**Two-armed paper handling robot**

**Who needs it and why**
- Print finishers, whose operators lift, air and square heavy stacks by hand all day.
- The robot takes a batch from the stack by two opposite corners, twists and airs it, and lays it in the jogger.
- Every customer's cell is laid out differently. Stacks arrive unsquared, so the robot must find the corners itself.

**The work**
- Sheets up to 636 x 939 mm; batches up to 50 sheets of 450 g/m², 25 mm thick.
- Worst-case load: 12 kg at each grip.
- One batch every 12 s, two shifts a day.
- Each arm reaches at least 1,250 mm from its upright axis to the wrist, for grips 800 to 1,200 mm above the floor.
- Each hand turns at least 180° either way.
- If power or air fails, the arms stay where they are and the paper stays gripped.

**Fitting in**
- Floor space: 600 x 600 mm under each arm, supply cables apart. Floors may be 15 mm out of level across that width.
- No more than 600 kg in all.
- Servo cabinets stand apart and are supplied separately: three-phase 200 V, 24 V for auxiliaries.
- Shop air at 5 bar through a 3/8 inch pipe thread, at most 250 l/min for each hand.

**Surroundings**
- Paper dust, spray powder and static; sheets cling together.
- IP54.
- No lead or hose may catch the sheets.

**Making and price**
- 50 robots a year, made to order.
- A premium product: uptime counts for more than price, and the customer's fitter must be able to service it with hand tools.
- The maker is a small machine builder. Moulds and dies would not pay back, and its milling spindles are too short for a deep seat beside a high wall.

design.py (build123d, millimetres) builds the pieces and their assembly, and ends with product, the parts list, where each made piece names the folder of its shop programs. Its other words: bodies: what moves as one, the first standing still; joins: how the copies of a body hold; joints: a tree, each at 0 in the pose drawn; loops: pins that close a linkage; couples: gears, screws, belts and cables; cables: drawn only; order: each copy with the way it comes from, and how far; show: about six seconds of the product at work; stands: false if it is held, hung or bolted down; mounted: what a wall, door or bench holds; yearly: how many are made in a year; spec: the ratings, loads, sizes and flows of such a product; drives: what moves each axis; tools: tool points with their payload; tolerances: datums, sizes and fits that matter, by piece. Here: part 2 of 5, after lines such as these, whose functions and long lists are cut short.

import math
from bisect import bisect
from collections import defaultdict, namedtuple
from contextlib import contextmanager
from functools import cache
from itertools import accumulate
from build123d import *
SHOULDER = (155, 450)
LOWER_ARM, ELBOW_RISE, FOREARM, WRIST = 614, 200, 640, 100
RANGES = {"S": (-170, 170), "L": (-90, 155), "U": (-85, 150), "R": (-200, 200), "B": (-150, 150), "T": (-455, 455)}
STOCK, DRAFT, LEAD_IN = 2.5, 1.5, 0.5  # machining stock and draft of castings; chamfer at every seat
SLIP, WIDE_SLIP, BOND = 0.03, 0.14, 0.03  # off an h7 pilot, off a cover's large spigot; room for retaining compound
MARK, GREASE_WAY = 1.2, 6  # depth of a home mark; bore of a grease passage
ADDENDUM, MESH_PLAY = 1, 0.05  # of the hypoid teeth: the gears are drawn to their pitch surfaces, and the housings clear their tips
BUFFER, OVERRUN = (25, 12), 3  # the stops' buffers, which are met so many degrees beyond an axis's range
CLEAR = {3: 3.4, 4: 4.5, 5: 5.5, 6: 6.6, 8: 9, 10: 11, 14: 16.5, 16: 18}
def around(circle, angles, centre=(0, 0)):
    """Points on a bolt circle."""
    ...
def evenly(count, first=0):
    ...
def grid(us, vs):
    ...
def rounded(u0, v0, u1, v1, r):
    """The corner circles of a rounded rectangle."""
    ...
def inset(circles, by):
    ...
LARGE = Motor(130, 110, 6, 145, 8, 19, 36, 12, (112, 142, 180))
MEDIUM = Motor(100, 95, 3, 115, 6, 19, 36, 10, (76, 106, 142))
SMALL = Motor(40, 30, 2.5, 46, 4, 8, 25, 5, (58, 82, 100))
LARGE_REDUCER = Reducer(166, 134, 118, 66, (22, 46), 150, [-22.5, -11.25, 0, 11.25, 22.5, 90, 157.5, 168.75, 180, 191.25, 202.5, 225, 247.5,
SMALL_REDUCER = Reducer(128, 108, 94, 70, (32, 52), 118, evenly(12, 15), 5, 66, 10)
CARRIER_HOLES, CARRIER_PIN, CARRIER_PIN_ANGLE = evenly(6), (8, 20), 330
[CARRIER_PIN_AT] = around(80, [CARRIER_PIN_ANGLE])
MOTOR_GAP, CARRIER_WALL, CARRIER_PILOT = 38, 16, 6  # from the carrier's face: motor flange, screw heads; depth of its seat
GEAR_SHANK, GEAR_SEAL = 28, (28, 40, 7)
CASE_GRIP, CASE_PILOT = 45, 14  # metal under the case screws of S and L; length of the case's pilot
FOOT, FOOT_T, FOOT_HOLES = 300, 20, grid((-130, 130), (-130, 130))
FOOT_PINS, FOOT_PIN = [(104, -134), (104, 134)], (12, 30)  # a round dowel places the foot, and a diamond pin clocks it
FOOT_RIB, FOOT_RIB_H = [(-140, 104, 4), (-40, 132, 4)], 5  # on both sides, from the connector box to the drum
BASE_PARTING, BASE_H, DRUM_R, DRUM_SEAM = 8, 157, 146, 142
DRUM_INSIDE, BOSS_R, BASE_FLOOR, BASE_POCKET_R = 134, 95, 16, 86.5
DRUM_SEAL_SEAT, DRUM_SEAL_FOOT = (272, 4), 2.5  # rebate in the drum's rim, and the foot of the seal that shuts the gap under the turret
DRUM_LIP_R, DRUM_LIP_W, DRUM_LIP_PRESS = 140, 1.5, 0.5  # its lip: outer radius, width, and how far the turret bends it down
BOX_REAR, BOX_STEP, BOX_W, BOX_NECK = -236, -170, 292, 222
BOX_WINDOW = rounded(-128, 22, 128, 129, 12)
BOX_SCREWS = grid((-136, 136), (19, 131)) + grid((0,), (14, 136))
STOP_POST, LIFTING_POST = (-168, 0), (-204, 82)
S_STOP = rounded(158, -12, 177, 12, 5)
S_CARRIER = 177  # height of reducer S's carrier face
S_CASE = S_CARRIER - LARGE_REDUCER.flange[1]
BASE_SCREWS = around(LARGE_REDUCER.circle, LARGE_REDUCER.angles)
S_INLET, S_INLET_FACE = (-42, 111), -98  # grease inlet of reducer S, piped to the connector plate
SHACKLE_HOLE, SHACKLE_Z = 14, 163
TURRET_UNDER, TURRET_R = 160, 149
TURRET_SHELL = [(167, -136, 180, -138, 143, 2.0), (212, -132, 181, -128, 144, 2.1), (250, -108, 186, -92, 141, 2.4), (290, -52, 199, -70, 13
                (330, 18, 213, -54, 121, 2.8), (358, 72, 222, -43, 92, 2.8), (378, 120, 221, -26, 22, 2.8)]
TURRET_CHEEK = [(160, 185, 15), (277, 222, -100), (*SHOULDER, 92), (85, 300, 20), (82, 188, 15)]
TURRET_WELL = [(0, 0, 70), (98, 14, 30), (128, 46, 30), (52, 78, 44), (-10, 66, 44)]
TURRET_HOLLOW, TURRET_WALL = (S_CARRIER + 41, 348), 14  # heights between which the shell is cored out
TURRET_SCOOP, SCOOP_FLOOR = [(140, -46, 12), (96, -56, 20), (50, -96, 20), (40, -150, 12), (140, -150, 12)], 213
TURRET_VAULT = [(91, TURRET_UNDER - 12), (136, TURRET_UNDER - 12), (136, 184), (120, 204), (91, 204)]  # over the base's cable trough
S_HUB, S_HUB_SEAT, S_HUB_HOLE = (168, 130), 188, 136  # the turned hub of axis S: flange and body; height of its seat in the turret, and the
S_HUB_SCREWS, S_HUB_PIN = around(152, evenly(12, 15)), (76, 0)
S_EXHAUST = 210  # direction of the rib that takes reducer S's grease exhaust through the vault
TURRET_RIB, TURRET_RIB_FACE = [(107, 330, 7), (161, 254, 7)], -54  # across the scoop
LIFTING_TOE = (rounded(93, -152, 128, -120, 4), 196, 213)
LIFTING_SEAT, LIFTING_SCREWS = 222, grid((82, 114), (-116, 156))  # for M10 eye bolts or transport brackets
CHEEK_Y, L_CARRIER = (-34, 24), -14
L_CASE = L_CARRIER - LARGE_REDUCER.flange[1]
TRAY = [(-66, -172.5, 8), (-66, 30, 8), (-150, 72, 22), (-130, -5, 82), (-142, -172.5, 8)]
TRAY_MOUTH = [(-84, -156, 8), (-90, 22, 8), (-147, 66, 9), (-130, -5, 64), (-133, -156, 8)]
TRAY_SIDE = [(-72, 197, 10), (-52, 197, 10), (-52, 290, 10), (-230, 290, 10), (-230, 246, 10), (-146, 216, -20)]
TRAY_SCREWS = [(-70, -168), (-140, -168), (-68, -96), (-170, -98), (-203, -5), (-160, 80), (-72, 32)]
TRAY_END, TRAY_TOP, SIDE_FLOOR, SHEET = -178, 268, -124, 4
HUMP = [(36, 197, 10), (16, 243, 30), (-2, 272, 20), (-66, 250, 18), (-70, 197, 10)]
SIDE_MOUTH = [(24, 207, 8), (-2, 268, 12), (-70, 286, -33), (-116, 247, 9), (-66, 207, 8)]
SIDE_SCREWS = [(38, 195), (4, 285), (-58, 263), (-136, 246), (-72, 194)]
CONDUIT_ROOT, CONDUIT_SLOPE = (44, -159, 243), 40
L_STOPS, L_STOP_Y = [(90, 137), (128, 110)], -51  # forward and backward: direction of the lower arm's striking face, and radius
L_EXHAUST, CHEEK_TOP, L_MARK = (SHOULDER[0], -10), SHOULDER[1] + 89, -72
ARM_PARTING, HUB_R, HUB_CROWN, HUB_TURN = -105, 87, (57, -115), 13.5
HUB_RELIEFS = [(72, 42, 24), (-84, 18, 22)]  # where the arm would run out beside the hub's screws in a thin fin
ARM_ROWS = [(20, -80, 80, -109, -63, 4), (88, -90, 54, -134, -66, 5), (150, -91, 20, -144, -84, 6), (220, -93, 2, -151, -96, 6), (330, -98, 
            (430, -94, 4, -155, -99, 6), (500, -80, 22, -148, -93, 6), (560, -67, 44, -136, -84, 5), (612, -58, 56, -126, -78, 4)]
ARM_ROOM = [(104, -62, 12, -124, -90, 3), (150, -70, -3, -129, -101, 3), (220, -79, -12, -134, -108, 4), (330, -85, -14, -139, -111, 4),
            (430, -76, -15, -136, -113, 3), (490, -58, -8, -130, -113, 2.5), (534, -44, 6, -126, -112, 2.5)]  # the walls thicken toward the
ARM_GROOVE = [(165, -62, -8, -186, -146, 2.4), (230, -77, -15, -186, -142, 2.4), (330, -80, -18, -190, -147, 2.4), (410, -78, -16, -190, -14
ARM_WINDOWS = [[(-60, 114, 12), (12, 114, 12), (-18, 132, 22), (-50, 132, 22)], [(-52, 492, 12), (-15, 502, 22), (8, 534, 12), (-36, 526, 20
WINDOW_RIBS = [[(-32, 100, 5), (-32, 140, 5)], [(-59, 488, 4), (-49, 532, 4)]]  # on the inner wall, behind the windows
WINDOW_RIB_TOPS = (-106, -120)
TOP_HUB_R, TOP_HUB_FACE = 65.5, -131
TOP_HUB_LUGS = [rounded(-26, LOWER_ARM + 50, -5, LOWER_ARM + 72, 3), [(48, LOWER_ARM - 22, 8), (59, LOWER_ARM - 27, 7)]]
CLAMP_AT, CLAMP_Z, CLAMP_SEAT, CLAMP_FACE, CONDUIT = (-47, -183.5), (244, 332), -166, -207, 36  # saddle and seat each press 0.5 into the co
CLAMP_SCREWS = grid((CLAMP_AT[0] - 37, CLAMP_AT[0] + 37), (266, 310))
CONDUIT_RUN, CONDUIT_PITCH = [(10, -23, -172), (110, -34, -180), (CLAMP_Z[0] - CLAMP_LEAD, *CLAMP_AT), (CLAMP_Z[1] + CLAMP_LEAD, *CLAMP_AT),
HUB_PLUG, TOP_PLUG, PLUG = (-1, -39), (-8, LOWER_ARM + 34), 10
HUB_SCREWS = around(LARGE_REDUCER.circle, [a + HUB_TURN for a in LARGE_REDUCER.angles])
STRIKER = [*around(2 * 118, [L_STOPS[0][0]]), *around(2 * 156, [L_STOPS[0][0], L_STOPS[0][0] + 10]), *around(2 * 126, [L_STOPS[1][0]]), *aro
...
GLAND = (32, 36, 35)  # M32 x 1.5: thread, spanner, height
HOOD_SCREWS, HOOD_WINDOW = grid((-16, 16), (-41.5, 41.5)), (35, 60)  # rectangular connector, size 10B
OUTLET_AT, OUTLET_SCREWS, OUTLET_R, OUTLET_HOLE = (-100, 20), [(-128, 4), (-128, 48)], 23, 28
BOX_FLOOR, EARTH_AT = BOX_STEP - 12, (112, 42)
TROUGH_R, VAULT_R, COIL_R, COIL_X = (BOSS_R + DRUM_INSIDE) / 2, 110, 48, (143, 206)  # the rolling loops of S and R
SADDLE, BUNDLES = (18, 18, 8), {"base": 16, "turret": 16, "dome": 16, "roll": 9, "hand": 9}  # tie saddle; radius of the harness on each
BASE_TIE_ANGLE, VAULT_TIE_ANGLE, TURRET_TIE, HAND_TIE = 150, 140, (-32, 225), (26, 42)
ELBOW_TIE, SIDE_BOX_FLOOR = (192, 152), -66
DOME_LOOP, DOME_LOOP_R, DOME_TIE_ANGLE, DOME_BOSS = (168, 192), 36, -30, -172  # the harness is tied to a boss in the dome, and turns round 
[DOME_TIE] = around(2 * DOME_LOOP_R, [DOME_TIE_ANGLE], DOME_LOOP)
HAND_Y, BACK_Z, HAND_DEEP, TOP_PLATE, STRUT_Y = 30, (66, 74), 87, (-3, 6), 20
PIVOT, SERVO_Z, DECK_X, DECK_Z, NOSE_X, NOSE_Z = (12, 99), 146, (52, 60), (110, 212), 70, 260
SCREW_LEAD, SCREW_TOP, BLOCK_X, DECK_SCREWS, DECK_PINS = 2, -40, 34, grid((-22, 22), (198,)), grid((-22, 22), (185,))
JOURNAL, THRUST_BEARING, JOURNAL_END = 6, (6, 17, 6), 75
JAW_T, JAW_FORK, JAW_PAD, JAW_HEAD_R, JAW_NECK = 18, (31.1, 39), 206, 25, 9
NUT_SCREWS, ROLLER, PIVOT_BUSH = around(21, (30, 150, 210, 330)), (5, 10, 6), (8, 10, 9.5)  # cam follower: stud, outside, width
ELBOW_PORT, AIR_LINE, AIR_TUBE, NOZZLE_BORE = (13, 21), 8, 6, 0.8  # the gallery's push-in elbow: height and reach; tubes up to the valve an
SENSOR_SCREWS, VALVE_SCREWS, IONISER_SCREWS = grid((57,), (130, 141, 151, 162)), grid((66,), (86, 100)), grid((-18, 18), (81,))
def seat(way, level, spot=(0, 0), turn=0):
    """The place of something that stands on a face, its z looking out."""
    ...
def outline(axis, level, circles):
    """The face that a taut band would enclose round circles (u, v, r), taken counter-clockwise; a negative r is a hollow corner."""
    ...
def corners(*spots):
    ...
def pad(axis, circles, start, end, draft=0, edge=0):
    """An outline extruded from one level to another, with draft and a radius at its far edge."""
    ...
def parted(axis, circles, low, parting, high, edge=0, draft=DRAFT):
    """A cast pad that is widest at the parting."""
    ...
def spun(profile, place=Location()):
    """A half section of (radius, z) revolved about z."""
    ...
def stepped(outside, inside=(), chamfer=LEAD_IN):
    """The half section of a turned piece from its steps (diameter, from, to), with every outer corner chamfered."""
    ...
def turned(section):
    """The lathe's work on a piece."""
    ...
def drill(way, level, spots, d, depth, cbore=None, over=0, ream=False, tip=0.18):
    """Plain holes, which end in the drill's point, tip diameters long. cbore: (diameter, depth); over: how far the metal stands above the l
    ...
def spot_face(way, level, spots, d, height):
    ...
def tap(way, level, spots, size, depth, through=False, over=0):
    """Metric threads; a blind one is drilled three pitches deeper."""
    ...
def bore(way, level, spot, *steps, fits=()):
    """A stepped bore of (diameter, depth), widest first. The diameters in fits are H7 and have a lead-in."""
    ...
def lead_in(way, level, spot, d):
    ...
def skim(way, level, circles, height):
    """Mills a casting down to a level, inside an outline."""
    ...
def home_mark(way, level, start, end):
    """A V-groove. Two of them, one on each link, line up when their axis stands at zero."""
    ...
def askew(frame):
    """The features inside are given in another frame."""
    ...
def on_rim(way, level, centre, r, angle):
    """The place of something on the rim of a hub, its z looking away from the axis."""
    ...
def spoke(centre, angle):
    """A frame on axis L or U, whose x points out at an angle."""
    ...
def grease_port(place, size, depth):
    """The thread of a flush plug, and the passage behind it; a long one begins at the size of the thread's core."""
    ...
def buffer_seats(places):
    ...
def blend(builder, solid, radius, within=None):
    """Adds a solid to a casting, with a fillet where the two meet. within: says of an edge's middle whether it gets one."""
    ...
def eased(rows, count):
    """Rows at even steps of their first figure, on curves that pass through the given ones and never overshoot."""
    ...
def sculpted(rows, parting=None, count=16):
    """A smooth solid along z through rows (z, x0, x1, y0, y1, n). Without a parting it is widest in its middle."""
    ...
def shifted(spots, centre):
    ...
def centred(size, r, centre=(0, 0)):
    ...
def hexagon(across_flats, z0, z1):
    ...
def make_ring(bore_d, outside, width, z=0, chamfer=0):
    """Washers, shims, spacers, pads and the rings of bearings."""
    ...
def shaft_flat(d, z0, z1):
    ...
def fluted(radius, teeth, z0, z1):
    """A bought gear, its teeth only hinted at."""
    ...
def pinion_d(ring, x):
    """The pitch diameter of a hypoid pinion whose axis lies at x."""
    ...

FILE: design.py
def make_bumper():
    with BuildPart() as bumper:
        r, high = BUFFER[0] / 2, BUFFER[1]
        turned([(0, -10), (3, -10), (3, 0), (r, 0), (r, high - 1.5), (r - 1.5, high), (0, high)])
    return bumper.part


def make_grease_plug():
    with BuildPart() as plug:
        turned(stepped([(PLUG, -8, 0), (15, 0, 4)]))
        add(hexagon(5, -1, 4), mode=Mode.SUBTRACT)
    return plug.part


def make_fitting(kind):
    """What goes through a wall on an M20 x 1.5 thread."""
    head = {"air": (16, 11), "socket": (8, 0), "plug": (7, 0), "grease": (7, 0)}[kind]
    with BuildPart() as fitting:
        turned(stepped([(20, -10, 0)]))
        add(hexagon(27 if kind == "socket" else 24, 0, head[0]))
        if kind == "socket":
            add(fluted(16, 14, 8, 24))
        if kind in ("plug", "grease"):
            add(pad("z", [(0, 0, 10)], 7, 13, edge=2))
        if head[1]:
            add(pad("z", [(0, 0, head[1] / 2)], -10, 30), mode=Mode.SUBTRACT)
        if kind == "grease":
            add(pad("z", [(0, 0, 3.05)], -10, 5), mode=Mode.SUBTRACT)
    return fitting.part


def make_cable_gland():
    thread, spanner, height = GLAND
    with BuildPart() as gland:
        turned(stepped([(thread, -9, height - 10)]))
        add([hexagon(spanner, 0, 8.4), hexagon(spanner, 14, height - 9), pad("z", [(0, 0, spanner / 2 - 0.5)], height - 10, height, edge=6)])
        Cylinder(8.6, 3 * height, mode=Mode.SUBTRACT)
    return gland.part


def make_lock_nut(thread, spanner, height):
    with BuildPart() as nut:
        add(hexagon(spanner, 0, height))
        Cylinder(thread / 2, 3 * height, mode=Mode.SUBTRACT)
    return nut.part


def make_earth_terminal():
    """A crimp ring for M4, its sleeve bent up off the wall; the wire leaves along +x."""
    with BuildPart() as terminal:
        add(pad("z", [(0, 0, 4.25), (3.2, 0, 1.8)], 0, 0.8))
        add(pad("y", corners((3.6, 0), (4.6, 0), (9, 4.4), (8, 4.4)), -1.5, 1.5))
        add(pad("x", [(0, 4.5, 2.45)], 7.8, 18.3))
        Cylinder(2.15, 4, mode=Mode.SUBTRACT)
    return terminal.part


def make_tie_saddle():
    """The harness lies on it along x; the tie passes over the screw's head."""
    with BuildPart() as saddle:
        add(pad("z", centred(SADDLE[:2], 2), 0, SADDLE[2]))
        add(pad("y", corners((-2.6, 5), (2.6, 5), (2.6, 6.5), (-2.6, 6.5)), -SADDLE[1], SADDLE[1]), mode=Mode.SUBTRACT)
        drill("+z", SADDLE[2], [(0, 0)], CLEAR[5], SADDLE[2] + 1, cbore=(10, SADDLE[2] - 2))
    return saddle.part


def make_cable_tie(where):
    """Drawn shut round saddle and harness."""
    r, side = BUNDLES[where], SADDLE[1] / 2 + 0.2
    path = [(-side, 7.3, 0.82), (side, 7.3, 0.82), (0, SADDLE[2] + r, r)]
    with BuildPart() as tie:
        add(pad("x", inset(path, -1.3), -2.4, 2.4))
        add(pad("x", centred((6, 6), 1, *around(2 * r + 4, [45], (0, SADDLE[2] + r))), -4, 4))
        add(pad("x", path, -5, 5), mode=Mode.SUBTRACT)
    return tie.part


def make_main_socket():
    with BuildPart() as socket:
        add(pad("z", centred((43, 93), 5), 0, 4))
        add(pad("z", inset(centred(HOOD_WINDOW, 5), 0.5), -8, 0))
        add(pad("z", centred((35, 65), 5), 4, 20))
        drill("+z", 4, HOOD_SCREWS, CLEAR[4], 5)
    return socket.part


def make_main_plug():
    with BuildPart() as hood:
        add(pad("z", centred((43, 73), 7), 8, 52, 2, 4))
        add(pad("z", centred((32, 44), 8), 50, 70, 3, 3))
        add(pad("z", [(0, 0, 13.5)], 68, 80, edge=2))
        add(pad("z", centred((35, 65), 5), 7, 20), mode=Mode.SUBTRACT)
    return hood.part


def make_motor_socket():
    """It ends a motor's two leads in the harness, and lies on its lugs; its mouth looks along +x."""
    length, width, height = SOCKET
    with BuildPart() as socket:
        add(pad("x", centred((width, height), 2, (0, height / 2)), -length, 0))
        add(pad("z", [(*lug, 3.5) for lug in SOCKET_LUGS], 0, 2))
        add(socket_nose(), mode=Mode.SUBTRACT)
        drill("+z", 2, SOCKET_LUGS, CLEAR[3], 3)
    return socket.part


def socket_nose(play=0):
    """One corner is cut off, as a key."""
    y, low, high = SOCKET[1] / 2 - 2 - play, 2 + play, SOCKET[2] - 2 - play
    return pad("x", corners((-y, low), (y, low), (y, high - 3), (y - 3, high), (-y, high)), -7 + play, 0)


def make_motor_plug():
    length, width, height = SOCKET
    with BuildPart() as plug:
        add([pad("x", centred((width, height - 1), 2, (0, height / 2)), 0, length), socket_nose(SOCKET_PLAY)])
        add(pad("y", corners((-5, height), (0, height), (0, height - 1), (12, height - 1), (12, height + 3), (-5, height + 1.5)), -3, 3))  # latch
    return plug.part


def make_outlet():
    """A flanged cable elbow on the turret's tray cover; its spigot lines the cover's hole."""
    x, y = OUTLET_AT
    foot, axis = TRAY_TOP + SHEET, TRAY_TOP + SHEET + OUTLET_R + 1
    with BuildPart() as outlet:
        add(pad("z", rounded(x - 35, y - 24, x + 20, y + 35, 6), foot, foot + 4))
        add(pad("y", [(x, axis, OUTLET_R - 2), (x - 19, foot + 2, 0), (x + 19, foot + 2, 0)], y + 33, y - 18))
        add(pad("y", [(x, axis, OUTLET_R - 6)], y + 33, y - 22, edge=2))
        add([pad("z", [(x, y, 17)], foot, axis), pad("z", [(x, y, OUTLET_HOLE / 2 - 0.3)], TRAY_TOP - 1, foot)])
        add([pad("y", [(x, axis, OUTLET_R - 7)], y - 14, y + 50), pad("z", [(x, y, OUTLET_HOLE / 2 - 1.5)], TRAY_TOP - 2, axis + 2)], mode=Mode.SUBTRACT)
        drill("+z", foot + 4, OUTLET_SCREWS, CLEAR[4], 5)
    return outlet.part


@cache
def conduit_ribs():
    """A plane across the conduit at each crest and each valley."""
    rows = eased(CONDUIT_RUN, round((CONDUIT_RUN[-1][0] - CONDUIT_RUN[0][0]) / CONDUIT_PITCH * 2) + 1)
    spots = [Vector(x, y, z) for z, x, y in rows]
    return [Plane(p, Vector(1, 0, 0) - (w := (b - a).normalized()) * w.X, w) for a, p, b in zip(spots[:1] + spots, spots, spots[1:] + spots[-1:])]


def make_conduit():
    """The corrugated length on both sides of the lower arm's clamp."""
    planes = conduit_ribs()
    skin = lambda radius: Solid.make_loft([Wire.make_circle(radius(k), plane) for k, plane in enumerate(planes)], ruled=True).faces()
    sides = [face for radius in (lambda k: CONDUIT / 2 - 1.6 * (k % 2), lambda k: CONDUIT / 2 - 2.4) for face in skin(radius) if face.geom_type != GeomType.PLANE]
    ends = [Face(Wire.make_circle(CONDUIT / 2, plane), [Wire.make_circle(CONDUIT / 2 - 2.4, plane)]) for plane in (planes[0], planes[-1])]
    with BuildPart() as conduit:
        add(Solid(Shell(sides + ends)).fix())
    return conduit.part


def make_conduit_grommet():
    """Grips the conduit's lower end and fills the turret's slot; the conduit leaves along +z."""
    side = CONDUIT + 2
    with BuildPart() as grommet:
        add([pad("z", centred((side, side), 2), -24, -10), pad("z", [(0, 0, side / 2 - 0.5)], -10, 8, edge=1.5)])
        Cylinder((CONDUIT - 3) / 2, 60, mode=Mode.SUBTRACT)
    return grommet.part


def make_conduit_cuff():
    """Grips the conduit's upper end; its spigot lines the dome's neck."""
    with BuildPart() as cuff:
        add(pad("z", centred(CUFF[:2], 5), 0, 5))
        add([pad("z", [(0, 0, CONDUIT / 2 + 2.5)], 5, CUFF[2], edge=1.5), pad("z", [(0, 0, CONDUIT / 2 - 0.5)], -8, 0)])
        Cylinder((CONDUIT - 3) / 2, 3 * CUFF[2], mode=Mode.SUBTRACT)
        drill("+z", 5, CUFF_SCREWS, CLEAR[4], 6)
    return cuff.part


def make_branch_grommet():
    """Split, and shut in its slot by the dome; the leads leave along +z."""
    with BuildPart() as grommet:
        add(pad("z", centred(BRANCH, 0), *BRANCH_WALL))
        add([pad("z", [(*spot, LEADS[lead] / 2)], *BRANCH_WALL) for lead, spot in BRANCH_LEADS.items()], mode=Mode.SUBTRACT)
    return grommet.part


def make_drum_seal():
    """A slewing ring's seal strip, bonded into the drum's rim. Its lip leans outward, and runs greased on the turret's milled underside."""
    r, floor, tip = DRUM_SEAL_SEAT[0] / 2, BASE_H - DRUM_SEAL_SEAT[1], TURRET_UNDER + DRUM_LIP_PRESS
    with BuildPart() as seal:
        turned([(r - DRUM_SEAL_FOOT, floor), (r, floor), (r, BASE_H), (DRUM_LIP_R, tip), (DRUM_LIP_R - DRUM_LIP_W, tip), (r - DRUM_SEAL_FOOT, BASE_H)])
    return seal.part


def make_r_end_cap():
    """A rubber-covered cup, flush with the R shaft's rear end."""
    outside, back, rim = R_END_CAP[0] + END_CAP_PRESS, R_TAIL_X, R_TAIL_X + R_END_CAP[1]
    with BuildPart() as cap:
        turned(stepped([(outside, back, rim)]))
        add(pad("z", [(0, 0, outside / 2 - END_CAP_WALL)], back + END_CAP_WALL, rim), mode=Mode.SUBTRACT)
    return cap.part


def make_window_trim():
    """A U-section strip on the edge of the R shaft's window."""
    with BuildPart() as trim:
        add(pad("x", inset(R_WINDOW, -1.5), -15, -40) & make_ring(66, 68.4, 100, 120))
        add(pad("x", R_WINDOW, -15, -40) & make_ring(PASSAGE - 1.5, 66, 100, 120))
        add(pad("x", inset(R_WINDOW, 1.2), -15, -40), mode=Mode.SUBTRACT)
    return trim.part


def make_flange_bush():
    """A polyamide collar with a rounded mouth; z is the wrist's x."""
    inside, outside, lip, spigot = FLANGE_BUSH
    tail = T_REAR_X - 1
    with BuildPart() as bush:
        turned(stepped([(outside, tail - lip, tail), (PASSAGE - 0.1, tail, tail + spigot)], [(inside, tail - lip, tail + spigot)], 0))
        fillet(bush.edges().group_by(Axis.Z)[0].sort_by(SortBy.RADIUS)[0], lip - 1)
    return bush.part


def make_push_in_stud():
    """M6, for a 6 mm tube."""
    with BuildPart() as stud:
        turned(stepped([(6, -5, 0), (11.5, 0, 18)], [(4, -5, 4), (6.1, 4, 18)], 0.3))
        add(hexagon(12, 0, 4) - pad("z", [(0, 0, 2)], 0, 4))
    return stud.part


def make_ball_screw():
    """8 x 2, along z as the hand's x; its journal ends in the M6 x 0.75 of the nut that clamps bearings, spacer and pulley."""
    with BuildPart() as screw:
        turned(stepped([(8, SCREW_TOP, BLOCK_X), (JOURNAL, BLOCK_X, JOURNAL_END)], chamfer=0.3))
        add(shaft_flat(JOURNAL, DECK_X[1] + 2, DECK_X[1] + PULLEY_L - 2), mode=Mode.SUBTRACT)
        tap("-z", SCREW_TOP, [(0, 0)], 4, 8)
    return screw.part


def make_ball_nut():
    with BuildPart() as nut:
        add(pad("z", [(0, 0, 13.5)], -11, -7) & pad("z", centred((30, 18), 1), -11, -7))
        add(pad("z", [(0, 0, (14 - SLIP) / 2)], -7, 5))
        Cylinder(4.03, 30, mode=Mode.SUBTRACT)
        drill("-z", -11, NUT_SCREWS, CLEAR[3], 4)
    return nut.part


def make_swivel(outer):
    """GE 8 spherical plain bearing, centred on the origin."""
    with BuildPart() as ring:
        Cylinder(8, 5) if outer else Cylinder(7, 8)
        Sphere(6.52 if outer else 6.5, mode=Mode.SUBTRACT if outer else Mode.INTERSECT)
        Cylinder(4, 10, mode=Mode.SUBTRACT)
    return ring.part


def make_roller_stud():
    """The cam follower's stud; its collar stands on z = 0."""
    thread, _, width = ROLLER
    with BuildPart() as stud:
        turned(stepped([(thread, -7, 0), (8, 0, 1.2), (7, 1.2, width + 1.3), (8, width + 1.3, width + 2.5)], chamfer=0.2))
        add(hexagon(3, width - 0.5, width + 2.5), mode=Mode.SUBTRACT)
    return stud.part


def make_pivot_bush():
    """Its flange stands on z = 0."""
    d, outside, length = PIVOT_BUSH
    with BuildPart() as bush:
        turned(stepped([(outside, 1 - length, 0), (15, 0, 1)], [(d + 0.02, 1 - length, 1)], 0.4))
    return bush.part


def make_sensor():
    with BuildPart() as sensor:
        add(pad("y", rounded(44, 114, 88, 178, 3), HAND_Y, HAND_Y + 46, edge=2))
        drill("+y", HAND_Y + 46, SENSOR_SCREWS, CLEAR[3], 47, cbore=(6, 4))
        add([pad("z", [(x, HAND_Y + 26, 7)], 177, 180) for x in (55, 77)], mode=Mode.SUBTRACT)  # projector and camera
    return sensor.part


def make_valve():
    with BuildPart() as valve:
        add(pad("y", rounded(46, 78, 82, 106, 2), HAND_Y, HAND_Y + 20, edge=1))
        add([pad("x", [(HAND_Y + 11, z, d / 2 + 2.5)], 40, 47) for z, d in ((85, AIR_LINE), (99, AIR_TUBE))])
        drill("+y", HAND_Y + 20, VALVE_SCREWS, CLEAR[3], 21)
    return valve.part


def make_ioniser():
    with BuildPart() as ioniser:
        add(pad("x", rounded(-26, 67, 26, 92, 3), TOP_PLATE[0], TOP_PLATE[0] - 14, edge=1.5))
        drill("-x", TOP_PLATE[0] - 14, IONISER_SCREWS, CLEAR[3], 15)
    return ioniser.part


def make_push_in_elbow():
    """M6; its body swivels, and the tube leaves along -y."""
    with BuildPart() as elbow:
        turned(stepped([(6, -5, 0), (9, 0, 4), (12.8, 4, ELBOW_PORT[0] + 7)]))
        add([hexagon(10, 0, 4), pad("y", [(0, ELBOW_PORT[0], 6.2)], 0, -ELBOW_PORT[1])])
        add([pad("z", [(0, 0, 2)], -6, ELBOW_PORT[0]), pad("y", [(0, ELBOW_PORT[0], AIR_TUBE / 2 + 0.05)], 2.5, -ELBOW_PORT[1] - 1)], mode=Mode.SUBTRACT)
    return elbow.part


def make_jaw_pin():
    """A ground shaft with tapped ends."""
    half = JAW_FORK[1]
    with BuildPart() as pin:
        turned(stepped([(7.99, -half, half)], chamfer=0.3))
        for way, level in (("+z", half), ("-z", -half)):
            tap(way, level, [(0, 0)], 5, 11)
    return pin.part


# ---- The arm's castings. Each is its skin less its cored room, and is then machined.
GREASE_PORTS = {  # place, thread and depth; L and U are filled through the lower arm's hubs, S from the connector plate
    "turret": [(on_rim("+z", S_CARRIER + 4, (0, 0), TURRET_R - 1, S_EXHAUST), 10, TURRET_R - S_HUB[0] / 2 + 2)],
    "elbow": [(on_rim("+y", U_CARRIER + 4, (0, 0), ELBOW_HUB_R - 1.5, 270), 10, ELBOW_HUB_R - GEAR_SHANK / 2)],
    "gear cover": [(seat("-x", GEAR_COVER_X[0] + 1, (0, z)), 6, 0) for z in (-47, 47)],
    "wrist": [(on_rim("+x", T_RING[2] + 1, (0, 0), HEAD_R - 0.5, angle), 6, 0) for angle in (90, 270)],
}


def carrier_seat(way, carrier, centre, reducer, motor, recess):
    """Where a reducer's carrier and its motor meet a link from opposite sides; way is the motor's side."""
    sign, back = (1, "-" + way[1]) if way[0] == "+" else (-1, "+" + way[1])
    bore(back, carrier - sign * recess, centre, (reducer.pilot + 6, recess - CARRIER_PILOT), (reducer.carrier, recess), fits=[reducer.carrier])
    pocket = MOTOR_GAP - CARRIER_WALL
    bore(way, carrier + sign * MOTOR_GAP, centre, (motor.pilot, pocket), (GEAR_SEAL[1], pocket + GEAR_SEAL[2] + 1), (GEAR_SHANK + 4, MOTOR_GAP + 1), fits=[motor.pilot, GEAR_SEAL[1]])
    carrier_holes(way, carrier, centre, reducer, motor)


def carrier_holes(way, carrier, centre, reducer, motor):
    """For the carrier's screws and pin, and the motor's screws."""
    sign, back = (1, "-" + way[1]) if way[0] == "+" else (-1, "+" + way[1])
    drill(way, carrier + sign * CARRIER_WALL, around(reducer.carrier_circle, CARRIER_HOLES, centre), CLEAR[reducer.carrier_screw], CARRIER_WALL + 1)
    u, v = CARRIER_PIN_AT
    drill(back, carrier, shifted([(u, -v if way[1] == "y" else v)], centre), CARRIER_PIN[0], CARRIER_PIN[1] / 2 + 1, ream=True)
    tap(way, carrier + sign * MOTOR_GAP, motor_holes(motor, centre), motor.screw, 2 * motor.screw)


def motor_holes(motor, centre=(0, 0)):
    return around(motor.circle, (45, 225) if motor is SMALL else evenly(4, 45), centre)


def case_seat(way, level, centre, reducer):
    """The pilot bore of a reducer's case."""
    bore(way, level, centre, (reducer.pilot, CASE_PILOT + 1), (reducer.carrier + 6, reducer.length - reducer.flange[1] + 4), fits=[reducer.pilot])


@cache
def base_skin():
    half = FOOT / 2
    with BuildPart() as skin:
        add(pad("z", [(0, 0, DRUM_R)], BASE_PARTING, DRUM_SEAM + 1, DRAFT, 2))
        blend(skin, pad("z", rounded(BOX_STEP - 20, -BOX_NECK / 2, -40, BOX_NECK / 2, 24), BASE_PARTING, DRUM_SEAM - 2, DRAFT, 5), 4)
        add(pad("z", rounded(BOX_REAR - STOCK - 3, -BOX_W / 2 - 2, BOX_STEP, BOX_W / 2 + 2, 6), BASE_PARTING, DRUM_SEAM, 1, 3))
        add(pad("z", [(0, 0, DRUM_R - 5)], DRUM_SEAM - 8, BASE_H + STOCK, DRAFT))
        add(parted("z", rounded(-half, -half, half, half, 10), -STOCK, BASE_PARTING, FOOT_T, 2))
        add(parted("z", rounded(-30, -half - 2, 30, half + 2, 4), -STOCK, BASE_PARTING, FOOT_T - 3))
        add([pad("z", [(x, side * y, r) for x, y, r in FOOT_RIB], FOOT_T - 2, FOOT_T + FOOT_RIB_H, DRAFT, 2) for side in (-1, 1)])
        add(pad("z", [(*STOP_POST, 14)], DRUM_SEAM - 6, 164, DRAFT, 3))
        add(pad("z", [(LIFTING_POST[0] - 8, LIFTING_POST[1], 13), (LIFTING_POST[0] + 22, LIFTING_POST[1], 10)], DRUM_SEAM - 6, 179, DRAFT, 3))
    return skin.part


def base_pocket():
    return pad("z", [(0, 0, BASE_POCKET_R)], -STOCK - 12, S_CASE - CASE_GRIP - STOCK, 1, 3)


@cache
def base_room():
    """The cable trough round the reducer, and the connector box."""
    with BuildPart() as room:
        add(pad("z", [(0, 0, DRUM_INSIDE)], BASE_H + 10, BASE_FLOOR, edge=5))
        add(pad("x", BOX_WINDOW, BOX_REAR - 15, BOX_FLOOR, edge=5))
        add(pad("x", rounded(-98, 24, 98, 127, 12), BOX_STEP - 20, -60))
        add(pad("z", [(0, 0, BOSS_R)], 0, S_CASE + STOCK, edge=4), mode=Mode.SUBTRACT)
        add(pad("x", [(*S_INLET, 10), (S_INLET[0], S_INLET[1] - 14, 10)], -60, S_INLET_FACE, edge=2), mode=Mode.SUBTRACT)
        add(pad("z", [(0, 0, LARGE_REDUCER.carrier / 2)], S_CASE + 10, S_CASE - 22, 5))
    return room.part

def make_base():
    with BuildPart() as base:
        add(base_skin())
        add([base_room(), base_pocket()], mode=Mode.SUBTRACT)
        skim("-z", 0, rounded(-190, -190, 190, 190, 20), STOCK)
        spot_face("-z", S_CASE - CASE_GRIP, BASE_SCREWS, 16, STOCK + 3)
        drill("-z", 0, FOOT_PINS, 12, FOOT_T + 2, ream=True)
        tap("-z", 0, around(2 * TROUGH_R, [BASE_TIE_ANGLE]), 5, BASE_FLOOR, through=True)
        skim("+z", BASE_H, [(0, 0, DRUM_R + 8)], STOCK)
        bore("+z", BASE_H, (0, 0), DRUM_SEAL_SEAT)
        skim("+z", S_CASE, [(0, 0, BOSS_R + 12)], STOCK)
        case_seat("+z", S_CASE, (0, 0), LARGE_REDUCER)
        drill("+z", S_CASE, BASE_SCREWS, CLEAR[8], CASE_GRIP + 1)
        drill("+z", FOOT_T, FOOT_HOLES, CLEAR[16], FOOT_T + 1, cbore=(32, 1))
        skim("-x", BOX_REAR, rounded(-180, -30, 180, 175, 20), STOCK + 3)
        tap("-x", BOX_REAR, BOX_SCREWS, 5, 11)
        spot_face("-x", BOX_FLOOR + 1, [EARTH_AT], 12, 2)
        tap("-x", BOX_FLOOR + 1, [EARTH_AT], 4, 6.5)
        with askew(seat("-x", S_INLET_FACE, S_INLET)):
            tap("+z", 0, [(0, 0)], 6, 7)
            drill("+z", 0, [(0, 0)], 5, 58)
        drill("-y", LIFTING_POST[1] - 14, [(LIFTING_POST[0] - 4, SHACKLE_Z)], SHACKLE_HOLE, 29)
        home_mark("+z", BASE_H, (0, DRUM_INSIDE + 2), (0, DRUM_R))
    return base.part


@cache
def turret_cheek():
    """The wall that carries reducer L, with the pad of its motor."""
    return [parted("y", TURRET_CHEEK, CHEEK_Y[0] - STOCK, 0, CHEEK_Y[1] - 2, 6), pad("y", centred((LARGE.square + 2, LARGE.square + 2), 14, SHOULDER), 10, CHEEK_Y[1] + STOCK, 2)]


def l_buffers():
    """The seats of the buffers that stop the lower arm, forward and backward."""
    return [spoke(SHOULDER, face - end - way * OVERRUN) * seat("+z" if way > 0 else "-z", -way * BUFFER[1], (r, L_STOP_Y)) for (face, r), end, way in zip(L_STOPS, RANGES["L"][::-1], (1, -1))]


def l_stop_lugs():
    """Each lies behind its buffer, and rises from the cheek."""
    side = BUFFER[0] / 2 + 1.5
    return [pad("y", centred((2 * side, 28), 3, (0, -14)), -20 - L_STOP_Y, -side, edge=1.5).moved(place * Rot(0, 0, turn)) for place, turn in zip(l_buffers(), (0, 180))]


@cache
def turret_skin():
    with BuildPart() as skin:
        add(sculpted(TURRET_SHELL, 0))
        add(pad("z", TURRET_SCOOP, 400, SCOOP_FLOOR, edge=10), mode=Mode.SUBTRACT)
        add(pad("z", [(0, 0, TURRET_R)], TURRET_UNDER - STOCK, 198, edge=9))
        for wall in turret_cheek():
            add(wall)
        add(pad("z", TRAY, 180, TRAY_TOP + STOCK) & pad("y", TRAY_SIDE, -200, 120))
        add(pad("y", inset(HUMP, -1), -104, TRAY_END - STOCK + 0.5, 1))
        add(pad("z", S_STOP, 190, 152, DRAFT, 2))
        add([pad("z", rounded(62, min(ys), 134, max(ys), 10), 190, LIFTING_SEAT, draft, 3) for *ys, draft in ((-138, -80, 6), (80, 172, 0))])  # seats for the transport brackets
        add([pad("z", *LIFTING_TOE, edge=3), pad("y", TURRET_RIB, CHEEK_Y[0] + 6, TURRET_RIB_FACE, 3, 4)])
        add(l_stop_lugs())
        add(pad("y", rounded(95, -6, 107, 6, 3), -20, -64, edge=1.5).moved(spoke(SHOULDER, L_MARK)))  # faces the lug on the lower arm's hub
    return skin.part


@cache
def turret_well():
    """The room of motor S, open to the top and the back, and the hollow of the shell in front of it."""
    low, high = TURRET_HOLLOW
    inside = [(z, x0 + TURRET_WALL, x1 - TURRET_WALL, y0 + TURRET_WALL, y1 - TURRET_WALL, n) for z, x0, x1, y0, y1, n in TURRET_SHELL[1:-1]]
    with BuildPart() as well:
        add(pad("z", inset(TURRET_WELL, -4), 410, S_CARRIER + MOTOR_GAP + STOCK, DRAFT, 6))
        add([wall & pad("z", rounded(0, -60, 260, 60, 5), 362, 560) for wall in turret_cheek()] + l_stop_lugs(), mode=Mode.SUBTRACT)
        add(sculpted(inside, 0, 8) & pad("z", rounded(40, CHEEK_Y[0] + TURRET_WALL, 260, 160, 10), low, high))
        add(pad("z", [(0, 0, S_HUB_HOLE / 2)], TURRET_UNDER + 12, low + 12))  # the web under it takes the gate, and is bored away
    return well.part


@cache
def turret_room():
    """The harness's way: up through the floor, along the tray and out into the conduit."""
    root = CONDUIT_ROOT[::2]
    with BuildPart() as room:
        add(pad("z", TRAY_MOUTH, 190, TRAY_TOP + 12) & pad("y", inset(TRAY_SIDE, 7), -200, 120).fuse(pad("z", rounded(-230, -200, -60, 120, 5), 255, 300)))
        add(spun(TURRET_VAULT))
        add(pad("z", [(*around(2 * r, [S_EXHAUST])[0], 9) for r in (70, TURRET_R)], TURRET_UNDER - 20, 210), mode=Mode.SUBTRACT)
        add(pad("z", rounded(-119, -34, -85, 34, 16), 198, 250))
        add(pad("y", SIDE_MOUTH, TRAY_END - 30, SIDE_FLOOR, edge=5))
        add(pad("y", [(*spot, CONDUIT / 2 + 1) for spot in around(50, (CONDUIT_SLOPE, CONDUIT_SLOPE + 180), root)], TRAY_END - 12, CONDUIT_ROOT[1] + CONDUIT / 2 + 1))
    return room.part


def make_turret():
    with BuildPart() as turret:
        add(turret_skin())
        add([turret_well(), turret_room()], mode=Mode.SUBTRACT)
        skim("-z", TURRET_UNDER, [(0, 0, TURRET_R + 6)], STOCK)
        bore("-z", TURRET_UNDER, (0, 0), (S_HUB[0], S_HUB_SEAT - TURRET_UNDER), fits=[S_HUB[0]])
        tap("-z", S_HUB_SEAT, S_HUB_SCREWS, 8, 20)
        drill("-z", S_HUB_SEAT, [S_HUB_PIN], CARRIER_PIN[0], CARRIER_PIN[1] / 2 + 1, ream=True)
        skim("+z", TRAY_TOP, inset(TRAY, -3), 30)
        tap("+z", TRAY_TOP, TRAY_SCREWS, 5, 11)
        skim("-y", CHEEK_Y[0], [(*SHOULDER, 93)], STOCK + 12)
        skim("+y", CHEEK_Y[1], centred((LARGE.square + 6, LARGE.square + 6), 14, SHOULDER), STOCK)
        carrier_seat("+y", L_CARRIER, SHOULDER, LARGE_REDUCER, LARGE, L_CARRIER - CHEEK_Y[0])
        buffer_seats(l_buffers())
        skim("-y", TRAY_END, rounded(-180, 170, 58, 310, 12), STOCK)
        tap("-y", TRAY_END, SIDE_SCREWS, 5, 11)
        tap("-y", SIDE_FLOOR, [TURRET_TIE], 5, 10)
        tap("-z", TURRET_VAULT[-1][1], around(2 * VAULT_R, [VAULT_TIE_ANGLE]), 5, 10)
        tap("+z", LIFTING_SEAT, LIFTING_SCREWS, 10, 18)
        skim("-y", L_EXHAUST[1] + 9, rounded(SHOULDER[0] - 30, CHEEK_TOP, SHOULDER[0] + 30, CHEEK_TOP + 20, 9), L_EXHAUST[1] + 9 - CHEEK_Y[0])  # the exhaust plug's flat
        tap("+z", CHEEK_TOP, [L_EXHAUST], PLUG, 10)
        with askew(seat("+z", CHEEK_TOP, L_EXHAUST)):
            drill("+z", 0, [(0, 0)], GREASE_WAY, CHEEK_TOP - SHOULDER[1] - GEAR_SHANK / 2)
        for port in GREASE_PORTS["turret"]:
            grease_port(*port)
        home_mark("-z", TURRET_UNDER, (0, DRUM_LIP_R + 3), (0, TURRET_R + 2))
        home_mark("-y", CHEEK_Y[0], *(around(2 * r, [20], SHOULDER)[0] for r in (78, 91)))
    return turret.part


def make_turret_hub():
    """Joins the turret to reducer S. The seats of carrier, seal and motor are turned in it, as no spindle reaches them beside the turret's cheek."""
    under, wall, top = S_CARRIER - CARRIER_PILOT, S_CARRIER + CARRIER_WALL, S_CARRIER + MOTOR_GAP
    seal = wall - GEAR_SEAL[2] - 1
    with BuildPart() as hub:
        turned(stepped([(S_HUB[0] - WIDE_SLIP, under, S_HUB_SEAT), (S_HUB[1], S_HUB_SEAT, top)],
                       [(LARGE_REDUCER.carrier, under, S_CARRIER), (GEAR_SHANK + 4, S_CARRIER, seal), (GEAR_SEAL[1], seal, wall), (MEDIUM.pilot, wall, top)]))
        carrier_holes("+z", S_CARRIER, (0, 0), LARGE_REDUCER, MEDIUM)
        drill("-z", under, S_HUB_SCREWS, CLEAR[8], S_HUB_SEAT - under + 1)
        drill("-z", under, [S_HUB_PIN], CARRIER_PIN[0], S_HUB_SEAT - under + 1, ream=True)
        with askew(on_rim("+z", S_CARRIER + 4, (0, 0), S_HUB[0] / 2, S_EXHAUST)):
            drill("+z", 0, [(0, 0)], GREASE_WAY, (S_HUB[0] - GEAR_SHANK) / 2)
    return hub.part


@cache
def lower_arm_skin():
    face = ARM_PARTING - STOCK
    with BuildPart() as skin:
        add(sculpted(ARM_ROWS, ARM_PARTING, 22))
        add(sculpted(ARM_GROOVE, count=10), mode=Mode.SUBTRACT)
        add(pad("y", inset([(0, 0, HUB_R)], -1), -170, face, 5, 3), mode=Mode.SUBTRACT)
        add([pad("y", [relief], -170, face, 5) for relief in HUB_RELIEFS], mode=Mode.SUBTRACT)
        add(parted("y", [(0, 0, HUB_R)], face, ARM_PARTING, L_CASE + STOCK))
        add([parted("y", [(0, 0, 30), (*around(2 * r, [a])[0], 8)], ARM_PARTING - 1, ARM_PARTING, -70) & pad("y", [(*around(2 * r, [a])[0], 24)], -120, -60) for a, r in ((20, 94), (L_MARK, 85))])  # lugs
        add(pad("y", [(0, 0, HUB_CROWN[0])], ARM_PARTING, HUB_CROWN[1], 10, 3))
        add(pad("y", [(0, LOWER_ARM, TOP_HUB_R)], ARM_PARTING, U_CASE + STOCK, 1))
        add(pad("y", [(0, LOWER_ARM, TOP_HUB_R)], ARM_PARTING, TOP_HUB_FACE, 12, 11))
        add(parted("y", rounded(-88, LOWER_ARM - 28, -50, LOWER_ARM + 10, 8), -112, ARM_PARTING, -92, 2))  # lug
        add([parted("y", lug, -118, ARM_PARTING, -88, 2) for lug in TOP_HUB_LUGS])
        add(pad("y", rounded(CLAMP_AT[0] - 44, CLAMP_Z[0] - 8, CLAMP_AT[0] + 43, CLAMP_Z[1] + 8, 8), -125, CLAMP_SEAT - STOCK, 2))
        add([pad("y", [(*spot, FIXTURE_BOSS_R)], top - 10, top, DRAFT, 0.5) for spot, top in zip(ARM_FIXTURE, FIXTURE_BOSS_TOPS)])
        add(pad("y", corners(*STRIKER), -100, STRIKER_FACE, DRAFT, 3))  # meets the turret's buffers
        add(pad("y", centred((30, U_LUG[0]), 2.5, (U_STOP[1], 0)), -100, U_LUG[1], DRAFT).moved(spoke((0, LOWER_ARM), U_STOP[0])))
    return skin.part


def u_buffers():
    """The seats of the buffers that stop the elbow, on the drafted sides of their lug."""
    middle = spoke((0, LOWER_ARM), U_STOP[0]) * Pos(U_STOP[1], -100, 0)
    return [middle * Rot(0, turn, 0) * Pos(0, 0, U_LUG[0] / 2) * Rot(-DRAFT, 0, 0) * Pos(0, 100 + U_STOP_Y, 0) for turn in (0, 180)]


def hub_rooms():
    return [pad("y", [(0, 0, HUB_CROWN[0] + 1)], L_CASE + 15, HUB_CROWN[1] + 10, 3, 5), pad("y", [(0, LOWER_ARM, 48)], U_CASE + 15, TOP_HUB_FACE + 11, 2, 8)]


@cache
def lower_arm_room():
    """The hollow of the arm, with its two windows outside and two core holes inside."""
    with BuildPart() as room:
        add(sculpted(ARM_ROOM, count=14))
        add([pad("y", window, -114, -175) for window in ARM_WINDOWS])
        add([pad("y", [(-46, z, 16)], -118, -80) for z in (250, 380)])
        add([pad("y", rib, -72, top, DRAFT, 2) for rib, top in zip(WINDOW_RIBS, WINDOW_RIB_TOPS)], mode=Mode.SUBTRACT)
    return room.part


def make_lower_arm():
    with BuildPart() as arm:
        add(lower_arm_skin())
        add([lower_arm_room(), *hub_rooms()], mode=Mode.SUBTRACT)
        skim("+y", L_CASE, [(0, 0, HUB_R + 1)], STOCK)
        case_seat("+y", L_CASE, (0, 0), LARGE_REDUCER)
        skim("+y", U_CASE, [(0, LOWER_ARM, TOP_HUB_R + 1)], STOCK)
        case_seat("+y", U_CASE, (0, LOWER_ARM), SMALL_REDUCER)
        tap("+y", U_CASE, around(SMALL_REDUCER.circle, SMALL_REDUCER.angles, (0, LOWER_ARM)), SMALL_REDUCER.screw, 12)
        drill("-y", ARM_PARTING, HUB_SCREWS, CLEAR[8], CASE_GRIP + 1, cbore=(14, 0), over=STOCK + 1)
        skim("-y", CLAMP_SEAT, rounded(CLAMP_AT[0] - 60, CLAMP_Z[0] - 24, CLAMP_AT[0] + 60, CLAMP_Z[1] + 24, 12), STOCK)
        tap("-y", CLAMP_SEAT, CLAMP_SCREWS, 5, 11)
        for spot, face in ((HUB_PLUG, HUB_CROWN[1]), (TOP_PLUG, TOP_HUB_FACE)):
            bore("-y", face - 2, spot, (22, 3))
            tap("-y", face + 1, [spot], PLUG, 14, through=True)
        drill("+y", -70, ARM_FIXTURE, CLEAR[6], 45)
        buffer_seats(u_buffers())
        home_mark("+y", L_CASE, *(around(2 * r, [20])[0] for r in (81, HUB_R)))
        home_mark("+y", U_CASE, *(around(2 * r, [90], (0, LOWER_ARM))[0] for r in (60, TOP_HUB_R)))
    return arm.part


def along_r(profile):
    """A half section of (radius, x) revolved about axis R, on the elbow housing."""
    return spun(profile, seat("+x", 0, (0, ELBOW_RISE)))


@cache
def elbow_skin():
    rear, front = BARREL_X[0] - STOCK, BARREL_X[1] + STOCK
    with BuildPart() as skin:
        add(along_r([(0, rear), (BARREL_R, rear), (BARREL_R, front), (0, front)]))
        blend(skin, pad("y", inset(SIDE_BOX, -2.5), 0, SIDE_BOX_FACE - STOCK, 1), 8, lambda at: at.X > BARREL_X[0] and at.Y < -5)
        add(pad("y", BOX_TAB, *BOX_TAB_Y, DRAFT, 1.5))
        add(parted("y", ELBOW_WEB, -42, 0, 13, 8))
        add(parted("y", [(0, 0, ELBOW_HUB_R)], ELBOW_Y[0] - STOCK, 0, ELBOW_Y[1] + STOCK, 4))
        add([pad("y", ELBOW_POCKET, face + way * 2, face - way * deep, 5, 4) for face, way, deep in ((-42, -1, 26), (13, 1, 9))], mode=Mode.SUBTRACT)
        add([pad("y", [(0, 0, 44.5)], ELBOW_Y[0] - 4, U_CARRIER - STOCK, 3, 4), pad("y", [(0, 0, MEDIUM.pilot / 2 - 3)], ELBOW_Y[1] + 4, 0.5, 3, 4)], mode=Mode.SUBTRACT)
        add(parted("y", rounded(REAR_SEAT - STOCK, -52, -50, 40, 6), -34, 0, 6, 2))  # seats for the user's equipment
        add(pad("z", WEB_SEAT, WEB_SEAT_TOP - 26, WEB_SEAT_TOP, edge=1.5))
        add(parted("y", rounded(123, ELBOW_RISE + 30, 147, TOP_SEAT + STOCK, 4), -58, 0, 58, 3) & pad("z", [(135, y, 12.5) for y in (-45, 45)], ELBOW_RISE, ELBOW_RISE + 90))
        add(pad("y", rounded(BARREL_X[1] - 10, ELBOW_RISE - 7, front, ELBOW_RISE + 7, 2), 60, R_TAB, DRAFT))
        for end, way in zip(RANGES["U"], (1, -1)):  # the lugs that meet the lower arm's buffers
            add(parted("y", centred((30, 22), 4, (U_STOP[1], way * (U_LUG[0] / 2 + BUFFER[1] + 8.5))), U_STOP_Y - 12, 0, 6, 2).moved(spoke((0, 0), U_STOP[0] - end + way * OVERRUN)))
    return skin.part


@cache
def elbow_room():
    with BuildPart() as room:
        add(along_r([(0, BARREL_X[0] - 14), (BARREL_INSIDE - 2.5, BARREL_X[0] - 14), (BARREL_INSIDE - 2.5, 118), (BARREL_INSIDE + 5, 128), (BARREL_INSIDE + 5, 218), (48, 230), (48, BARREL_X[1] + 14), (0, BARREL_X[1] + 14)]))
        add(pad("y", SIDE_BOX_ROOM, SIDE_BOX_FACE - 14, SIDE_BOX_FLOOR, edge=8))
        add(pad("y", rounded(134, ELBOW_RISE - 34, 210, ELBOW_RISE + 34, 14), -70, -40))
    return room.part


def make_elbow_housing():
    axis = (0, ELBOW_RISE)
    with BuildPart() as elbow:
        add(elbow_skin())
        add(elbow_room(), mode=Mode.SUBTRACT)
        skim("-y", ELBOW_Y[0], [(0, 0, ELBOW_HUB_R + 1)], STOCK)
        skim("+y", ELBOW_Y[1], [(0, 0, ELBOW_HUB_R + 10)], STOCK)
        carrier_seat("+y", U_CARRIER, (0, 0), SMALL_REDUCER, MEDIUM, U_CARRIER - ELBOW_Y[0])
        skim("-y", SIDE_BOX_FACE, inset(SIDE_BOX, -12), STOCK)
        tap("-y", SIDE_BOX_FACE, DOME_SCREWS, 5, 10)
        skim("-y", SIDE_BOX_FACE + BRANCH[1], [(*around(2 * r, [DOME_NECK_TURN], BRANCH_AT)[0], BRANCH[0] / 2) for r in (-22, 26)], BRANCH[1] + STOCK)
        tap("-y", SIDE_BOX_FLOOR, [ELBOW_TIE], 5, 10)
        skim("-x", BARREL_X[0], [(*axis, BARREL_R + 1), (R_PINION_FACE - 4, ELBOW_RISE + R_MOTOR_AT[1], 39)], 14)
        bore("-x", BARREL_X[0], axis, (2 * BARREL_INSIDE, 12), fits=[2 * BARREL_INSIDE])
        tap("-x", BARREL_X[0], [(y, z + ELBOW_RISE) for y, z in BARREL_SCREWS], 5, 10)
        skim("-x", REAR_SEAT, rounded(-52, -70, 24, 58, 10), STOCK)
        tap("-x", REAR_SEAT, grid((-24, -4), (-40, 28)), 5, 8)
        skim("+x", BARREL_X[1], [(*axis, R_TAB + 4)], STOCK)
        bore("+x", BARREL_X[1], axis, (R_BEARING[1], BARREL_X[1] - R_BEARING_X), (R_BEARING[1] - 5, 24), fits=[R_BEARING[1]])
        tap("+x", BARREL_X[1], [(y, z + ELBOW_RISE) for y, z in RETAINER_SCREWS], 5, 10)
        skim("+z", TOP_SEAT, rounded(110, -72, 160, 72, 10), STOCK)
        tap("+z", TOP_SEAT, grid((135,), (-46, 46)), 6, 10)
        with askew(seat("+z", WEB_SEAT_TOP)):
            tap("+z", 0, WEB_SEAT_SCREWS, 5, 8)
        for port in GREASE_PORTS["elbow"]:
            grease_port(*port)
        home_mark("-y", ELBOW_Y[0], (0, 60), (0, ELBOW_HUB_R - 1))
        home_mark("+x", BARREL_X[1], (BARREL_R + 2, ELBOW_RISE), (R_TAB + 1, ELBOW_RISE))
    return elbow.part


def neck_place():
    """The mouth of the dome's neck, z looking out."""
    return Pos(DOME_NECK[0], DOME_NECK_Y, DOME_NECK[1]) * Rot(0, -90 - DOME_NECK_TURN, 0)


def branch_place():
    """The middle of the grommet under the neck, z looking out."""
    return Pos(BRANCH_AT[0], SIDE_BOX_FACE + BRANCH[1] / 2, BRANCH_AT[1]) * Rot(0, -90 - DOME_NECK_TURN, 0)


@cache
def dome_skin():
    rim, skirt = SIDE_BOX_FACE + STOCK, SIDE_BOX_FACE - 8
    neck = [(*around(2 * r, [DOME_NECK_TURN + a], DOME_NECK)[0], 4) for r, a in ((23, 87), (23, -87), (66, -20), (66, 20))]
    with BuildPart() as skin:
        loft([outline("y", skirt, inset(SIDE_BOX, 0.3)), outline("y", DOME_FACE, DOME_TOP)], ruled=True)
        fillet(skin.faces().sort_by(Axis.Y)[0].edges(), 8)
        add(pad("y", SIDE_BOX, rim, skirt, math.degrees(math.atan2(0.3, rim - skirt))))
        add(pad("y", neck, rim, DOME_FACE + 1, DRAFT, 2.5))
        add(pad("y", [DOME_SCALLOP], skirt - 2, DOME_FACE, -3), mode=Mode.SUBTRACT)
    return skin.part


@cache
def dome_room():
    with BuildPart() as room:
        loft([outline("y", SIDE_BOX_FACE + 14, SIDE_BOX_ROOM), outline("y", SIDE_BOX_FACE, SIDE_BOX_ROOM), outline("y", DOME_FACE + 5, inset(DOME_TOP, 6))], ruled=True)
        add(pad("z", [(0, 0, CONDUIT / 2)], -NECK_DEPTH, 14).moved(neck_place()))
        add(pad("y", [(*DOME_TIE, 14), (DOME_TIE[0] + 20, DOME_TIE[1], 14)], DOME_FACE, DOME_BOSS, 3), mode=Mode.SUBTRACT)
    return room.part


def make_elbow_dome():
    with BuildPart() as dome:
        add(dome_skin())
        add(dome_room(), mode=Mode.SUBTRACT)
        skim("+y", SIDE_BOX_FACE, rounded(60, 55, 260, 285, 20), STOCK)
        tap("+y", DOME_BOSS, [DOME_TIE], 5, 7)
        drill("-y", SIDE_BOX_FACE - 10, DOME_SCREWS, CLEAR[5], 11, cbore=(10, 0), over=30)
        with askew(neck_place()):
            skim("+z", 0, centred((80, 70), 10), 4)
            tap("+z", 0, CUFF_SCREWS, 4, 9)
    return dome.part


@cache
def gear_cover_skin():
    back, rim = GEAR_COVER_X[0], GEAR_COVER_X[1] + STOCK
    with BuildPart() as skin:
        add(spun([(0, back - STOCK), (BARREL_R - 30, back - STOCK), (BARREL_R - 14, back + 1), (BARREL_R - 7, back + 7), (BARREL_R - 0.5, rim - 14), (BARREL_R, rim), (0, rim)], seat("+x", 0)))
        add(pad("y", [(*R_MOTOR_AT, 28), (rim, R_MOTOR_AT[1] - 29, 0), (rim, R_MOTOR_AT[1] + 29, 0)], -26, R_PINION_FACE - 10) & pad("z", corners((rim, R_PINION_FACE - STOCK - 1.5), (rim, -27), (38, -35), (38, R_PINION_FACE - STOCK)), -60, 20))
        add([pad("x", [(y * 0.85, z * 0.85, 9), (y, z, 6.8)], rim, rim - GEAR_COVER_GRIP - 9, DRAFT, 2) for y, z in BARREL_SCREWS])
    return skin.part


def gear_room():
    return pad("x", [(0, 0, R_RING[1] / 2 - 1)], GEAR_COVER_X[1] + 14, R_RING[2] + 0.5, 2, 3)


def make_gear_cover():
    back, rim = GEAR_COVER_X
    with BuildPart() as cover:
        add(gear_cover_skin())
        add(gear_room(), mode=Mode.SUBTRACT)
        skim("+x", rim, [(0, 0, BARREL_R + 24)], STOCK)
        bore("+x", rim, (0, 0), (2 * BARREL_INSIDE, 4), (R_RING[1] + 2, rim - R_RING[2] + 2 * ADDENDUM), (R_REAR_SEAL[1], rim - back - 1.5), (R_REAR_SEAL[0] + 4, rim - back + 3), fits=[2 * BARREL_INSIDE, R_REAR_SEAL[1]])
        drill("-x", rim - GEAR_COVER_GRIP, BARREL_SCREWS, CLEAR[5], GEAR_COVER_GRIP + 1, cbore=(10, 0), over=13)
        skim("-y", R_PINION_FACE, [(*R_MOTOR_AT, 54)], STOCK + 2)
        seat_d, tips = R_PINION_BEARING[1], math.ceil(pinion_d(R_RING, R_MOTOR_AT[0]) + 3 * ADDENDUM)
        bore("-y", R_PINION_FACE, R_MOTOR_AT, (seat_d, R_PINION_SEAT - R_PINION_FACE), (seat_d - 6, R_PINION_TEETH[1] - R_PINION_FACE + 1), (tips, R_PINION_TEETH[0] - R_PINION_FACE + 1), fits=[seat_d])
        tap("-y", R_PINION_FACE, shifted(FLANGE_TIES, R_MOTOR_AT), 4, 12)
        for angle in COVER_RIM_HOLES:
            with askew(on_rim("+x", COVER_RIM_X, (0, 0), BARREL_R - 0.5, angle)):
                tap("+z", 0, [(0, 0)], 3, 6, over=1)
        for port in GREASE_PORTS["gear cover"]:
            grease_port(*port)
    return cover.part


@cache
def forearm_skin():
    face = CHEEK_FACE + STOCK
    with BuildPart() as skin:
        add(parted("y", inset(FOREARM_SIDE, -1.4), -face, 0, face, draft=1.1))
        add(spun([(0, ROOT_X - STOCK), (ROOT_R, ROOT_X - STOCK), *ROOT_CONE, (0, ROOT_CONE[-1][1])], seat("+x", 0)))
        for way in (-1, 1):
            add(pad("y", inset(FOREARM_SIDE, COVER_RIM - 0.4), way * (face + 1), way * (BELT_FLOOR + 1), 2), mode=Mode.SUBTRACT)
            add(pad("y", rounded(276, -17, 423, 65.5, 12), way * (BELT_FLOOR + 2), way * (MOTOR_FLOOR + STOCK), 2), mode=Mode.SUBTRACT)
        add(parted("y", [(LIFTING_POINTS[0][0], LIFTING_TOP - 5, 7)], -64, 0, 64, 1, 1.1))  # lifting points
    return skin.part

@cache
def forearm_room():
    """The fork, the passage from axis R and the chamber of motors B and T."""
    with BuildPart() as room:
        add(pad("z", FORK, -75, 95))
        add(pad("y", [(FOREARM, 0, 34)], -FORK_Y - 3, -FORK_Y + 2), mode=Mode.SUBTRACT)
        add(pad("x", [(0, 0, PASSAGE / 2)], ROOT_X - 14, FORK_X + 35))
        add(parted("y", rounded(283, -25.5, THROAT_X, 71, 14), -42, 0, 42, 5, draft=0))
        add([pad("y", rounded(x - 26, MOTOR_Z - 22, x + 26, MOTOR_Z + 21, 4), -CHEEK_FACE - 14, CHEEK_FACE + 14) for x in MOTOR_X.values()])
        add([pad("y", hole, -CHEEK_FACE - 14, CHEEK_FACE + 14) for hole in HAND_HOLES])
    return room.part


def socket_place(axis):
    """On the floor under a cover, z looking out; the motor's plug comes from +x."""
    return seat("-y", -MOTOR_FLOOR - STOCK, SOCKET_AT) if axis == "B" else seat("+y", MOTOR_FLOOR + STOCK, SOCKET_AT, 180)


def stub_screws():
    """Round axis B, clear of both runs of the belt."""
    return around(STUB_CIRCLE, evenly(6, STUB_TURN), (FOREARM, 0))


def make_forearm():
    with BuildPart() as forearm:
        add(forearm_skin())
        add(forearm_room(), mode=Mode.SUBTRACT)
        for way, sign, axis in (("-y", -1, "B"), ("+y", 1, "T")):
            skim(way, sign * CHEEK_FACE, rounded(245, -80, 720, 100, 12), STOCK)
            tap(way, sign * CHEEK_FACE, COVER_SCREWS, 4, 8)
            skim(way, sign * MOTOR_FLOOR, rounded(MOTOR_X[axis] - 41, MOTOR_Z - 23, MOTOR_X[axis] + 41, MOTOR_Z + 21.5, 6), BELT_FLOOR + 2 - MOTOR_FLOOR)
            tap(way, sign * MOTOR_FLOOR, [(MOTOR_X[axis] + x, MOTOR_Z + z) for x, z in SLIDE_SCREWS], 4, 12, through=True)
            bore(way, sign * (BELT_FLOOR + 2), (FOREARM, 0), (68, 2))
            lead_in(way, sign * BELT_FLOOR, (FOREARM, 0), STUB_D)
            drill(way, sign * (MOTOR_FLOOR + STOCK), FOREARM_FIXTURE, CLEAR[6], 11)
            with askew(socket_place(axis)):
                tap("+z", 0, SOCKET_LUGS, 3, 9, through=True)
        drill("+y", BELT_FLOOR, [(FOREARM, 0)], STUB_D, 2 * BELT_FLOOR + 2, ream=True)  # both stubs' seats in one pass
        drill("-y", -BELT_FLOOR, stub_screws(), CLEAR[4], 9)
        tap("+y", BELT_FLOOR, stub_screws(), 4, 6, through=True)
        skim("+z", -38, rounded(FOREARM - 50, -FORK_Y, FOREARM + 50, -FORK_Y + 24, 10), 76)
        skim("-x", ROOT_X, [(0, 0, ROOT_R + 10)], STOCK)
        bore("-x", ROOT_X, (0, 0), (R_SEAL[0], 2), fits=[R_SEAL[0]])
        tap("-x", ROOT_X + 2, FOREARM_SCREWS, 6, 13)
        drill("-x", ROOT_X + 2, [FOREARM_PIN], 5, 9, ream=True)
        spot_face("+z", LIFTING_TOP, LIFTING_POINTS, 12, 3)
        tap("+z", LIFTING_TOP, LIFTING_POINTS, 6, 12)
        home_mark("-x", ROOT_X, (ROOT_R - 10, 0), (ROOT_R + 1, 0))
        home_mark("+z", 57.2, (FOREARM, 1 - FORK_Y), (FOREARM, -BELT_FLOOR))
    return forearm.part
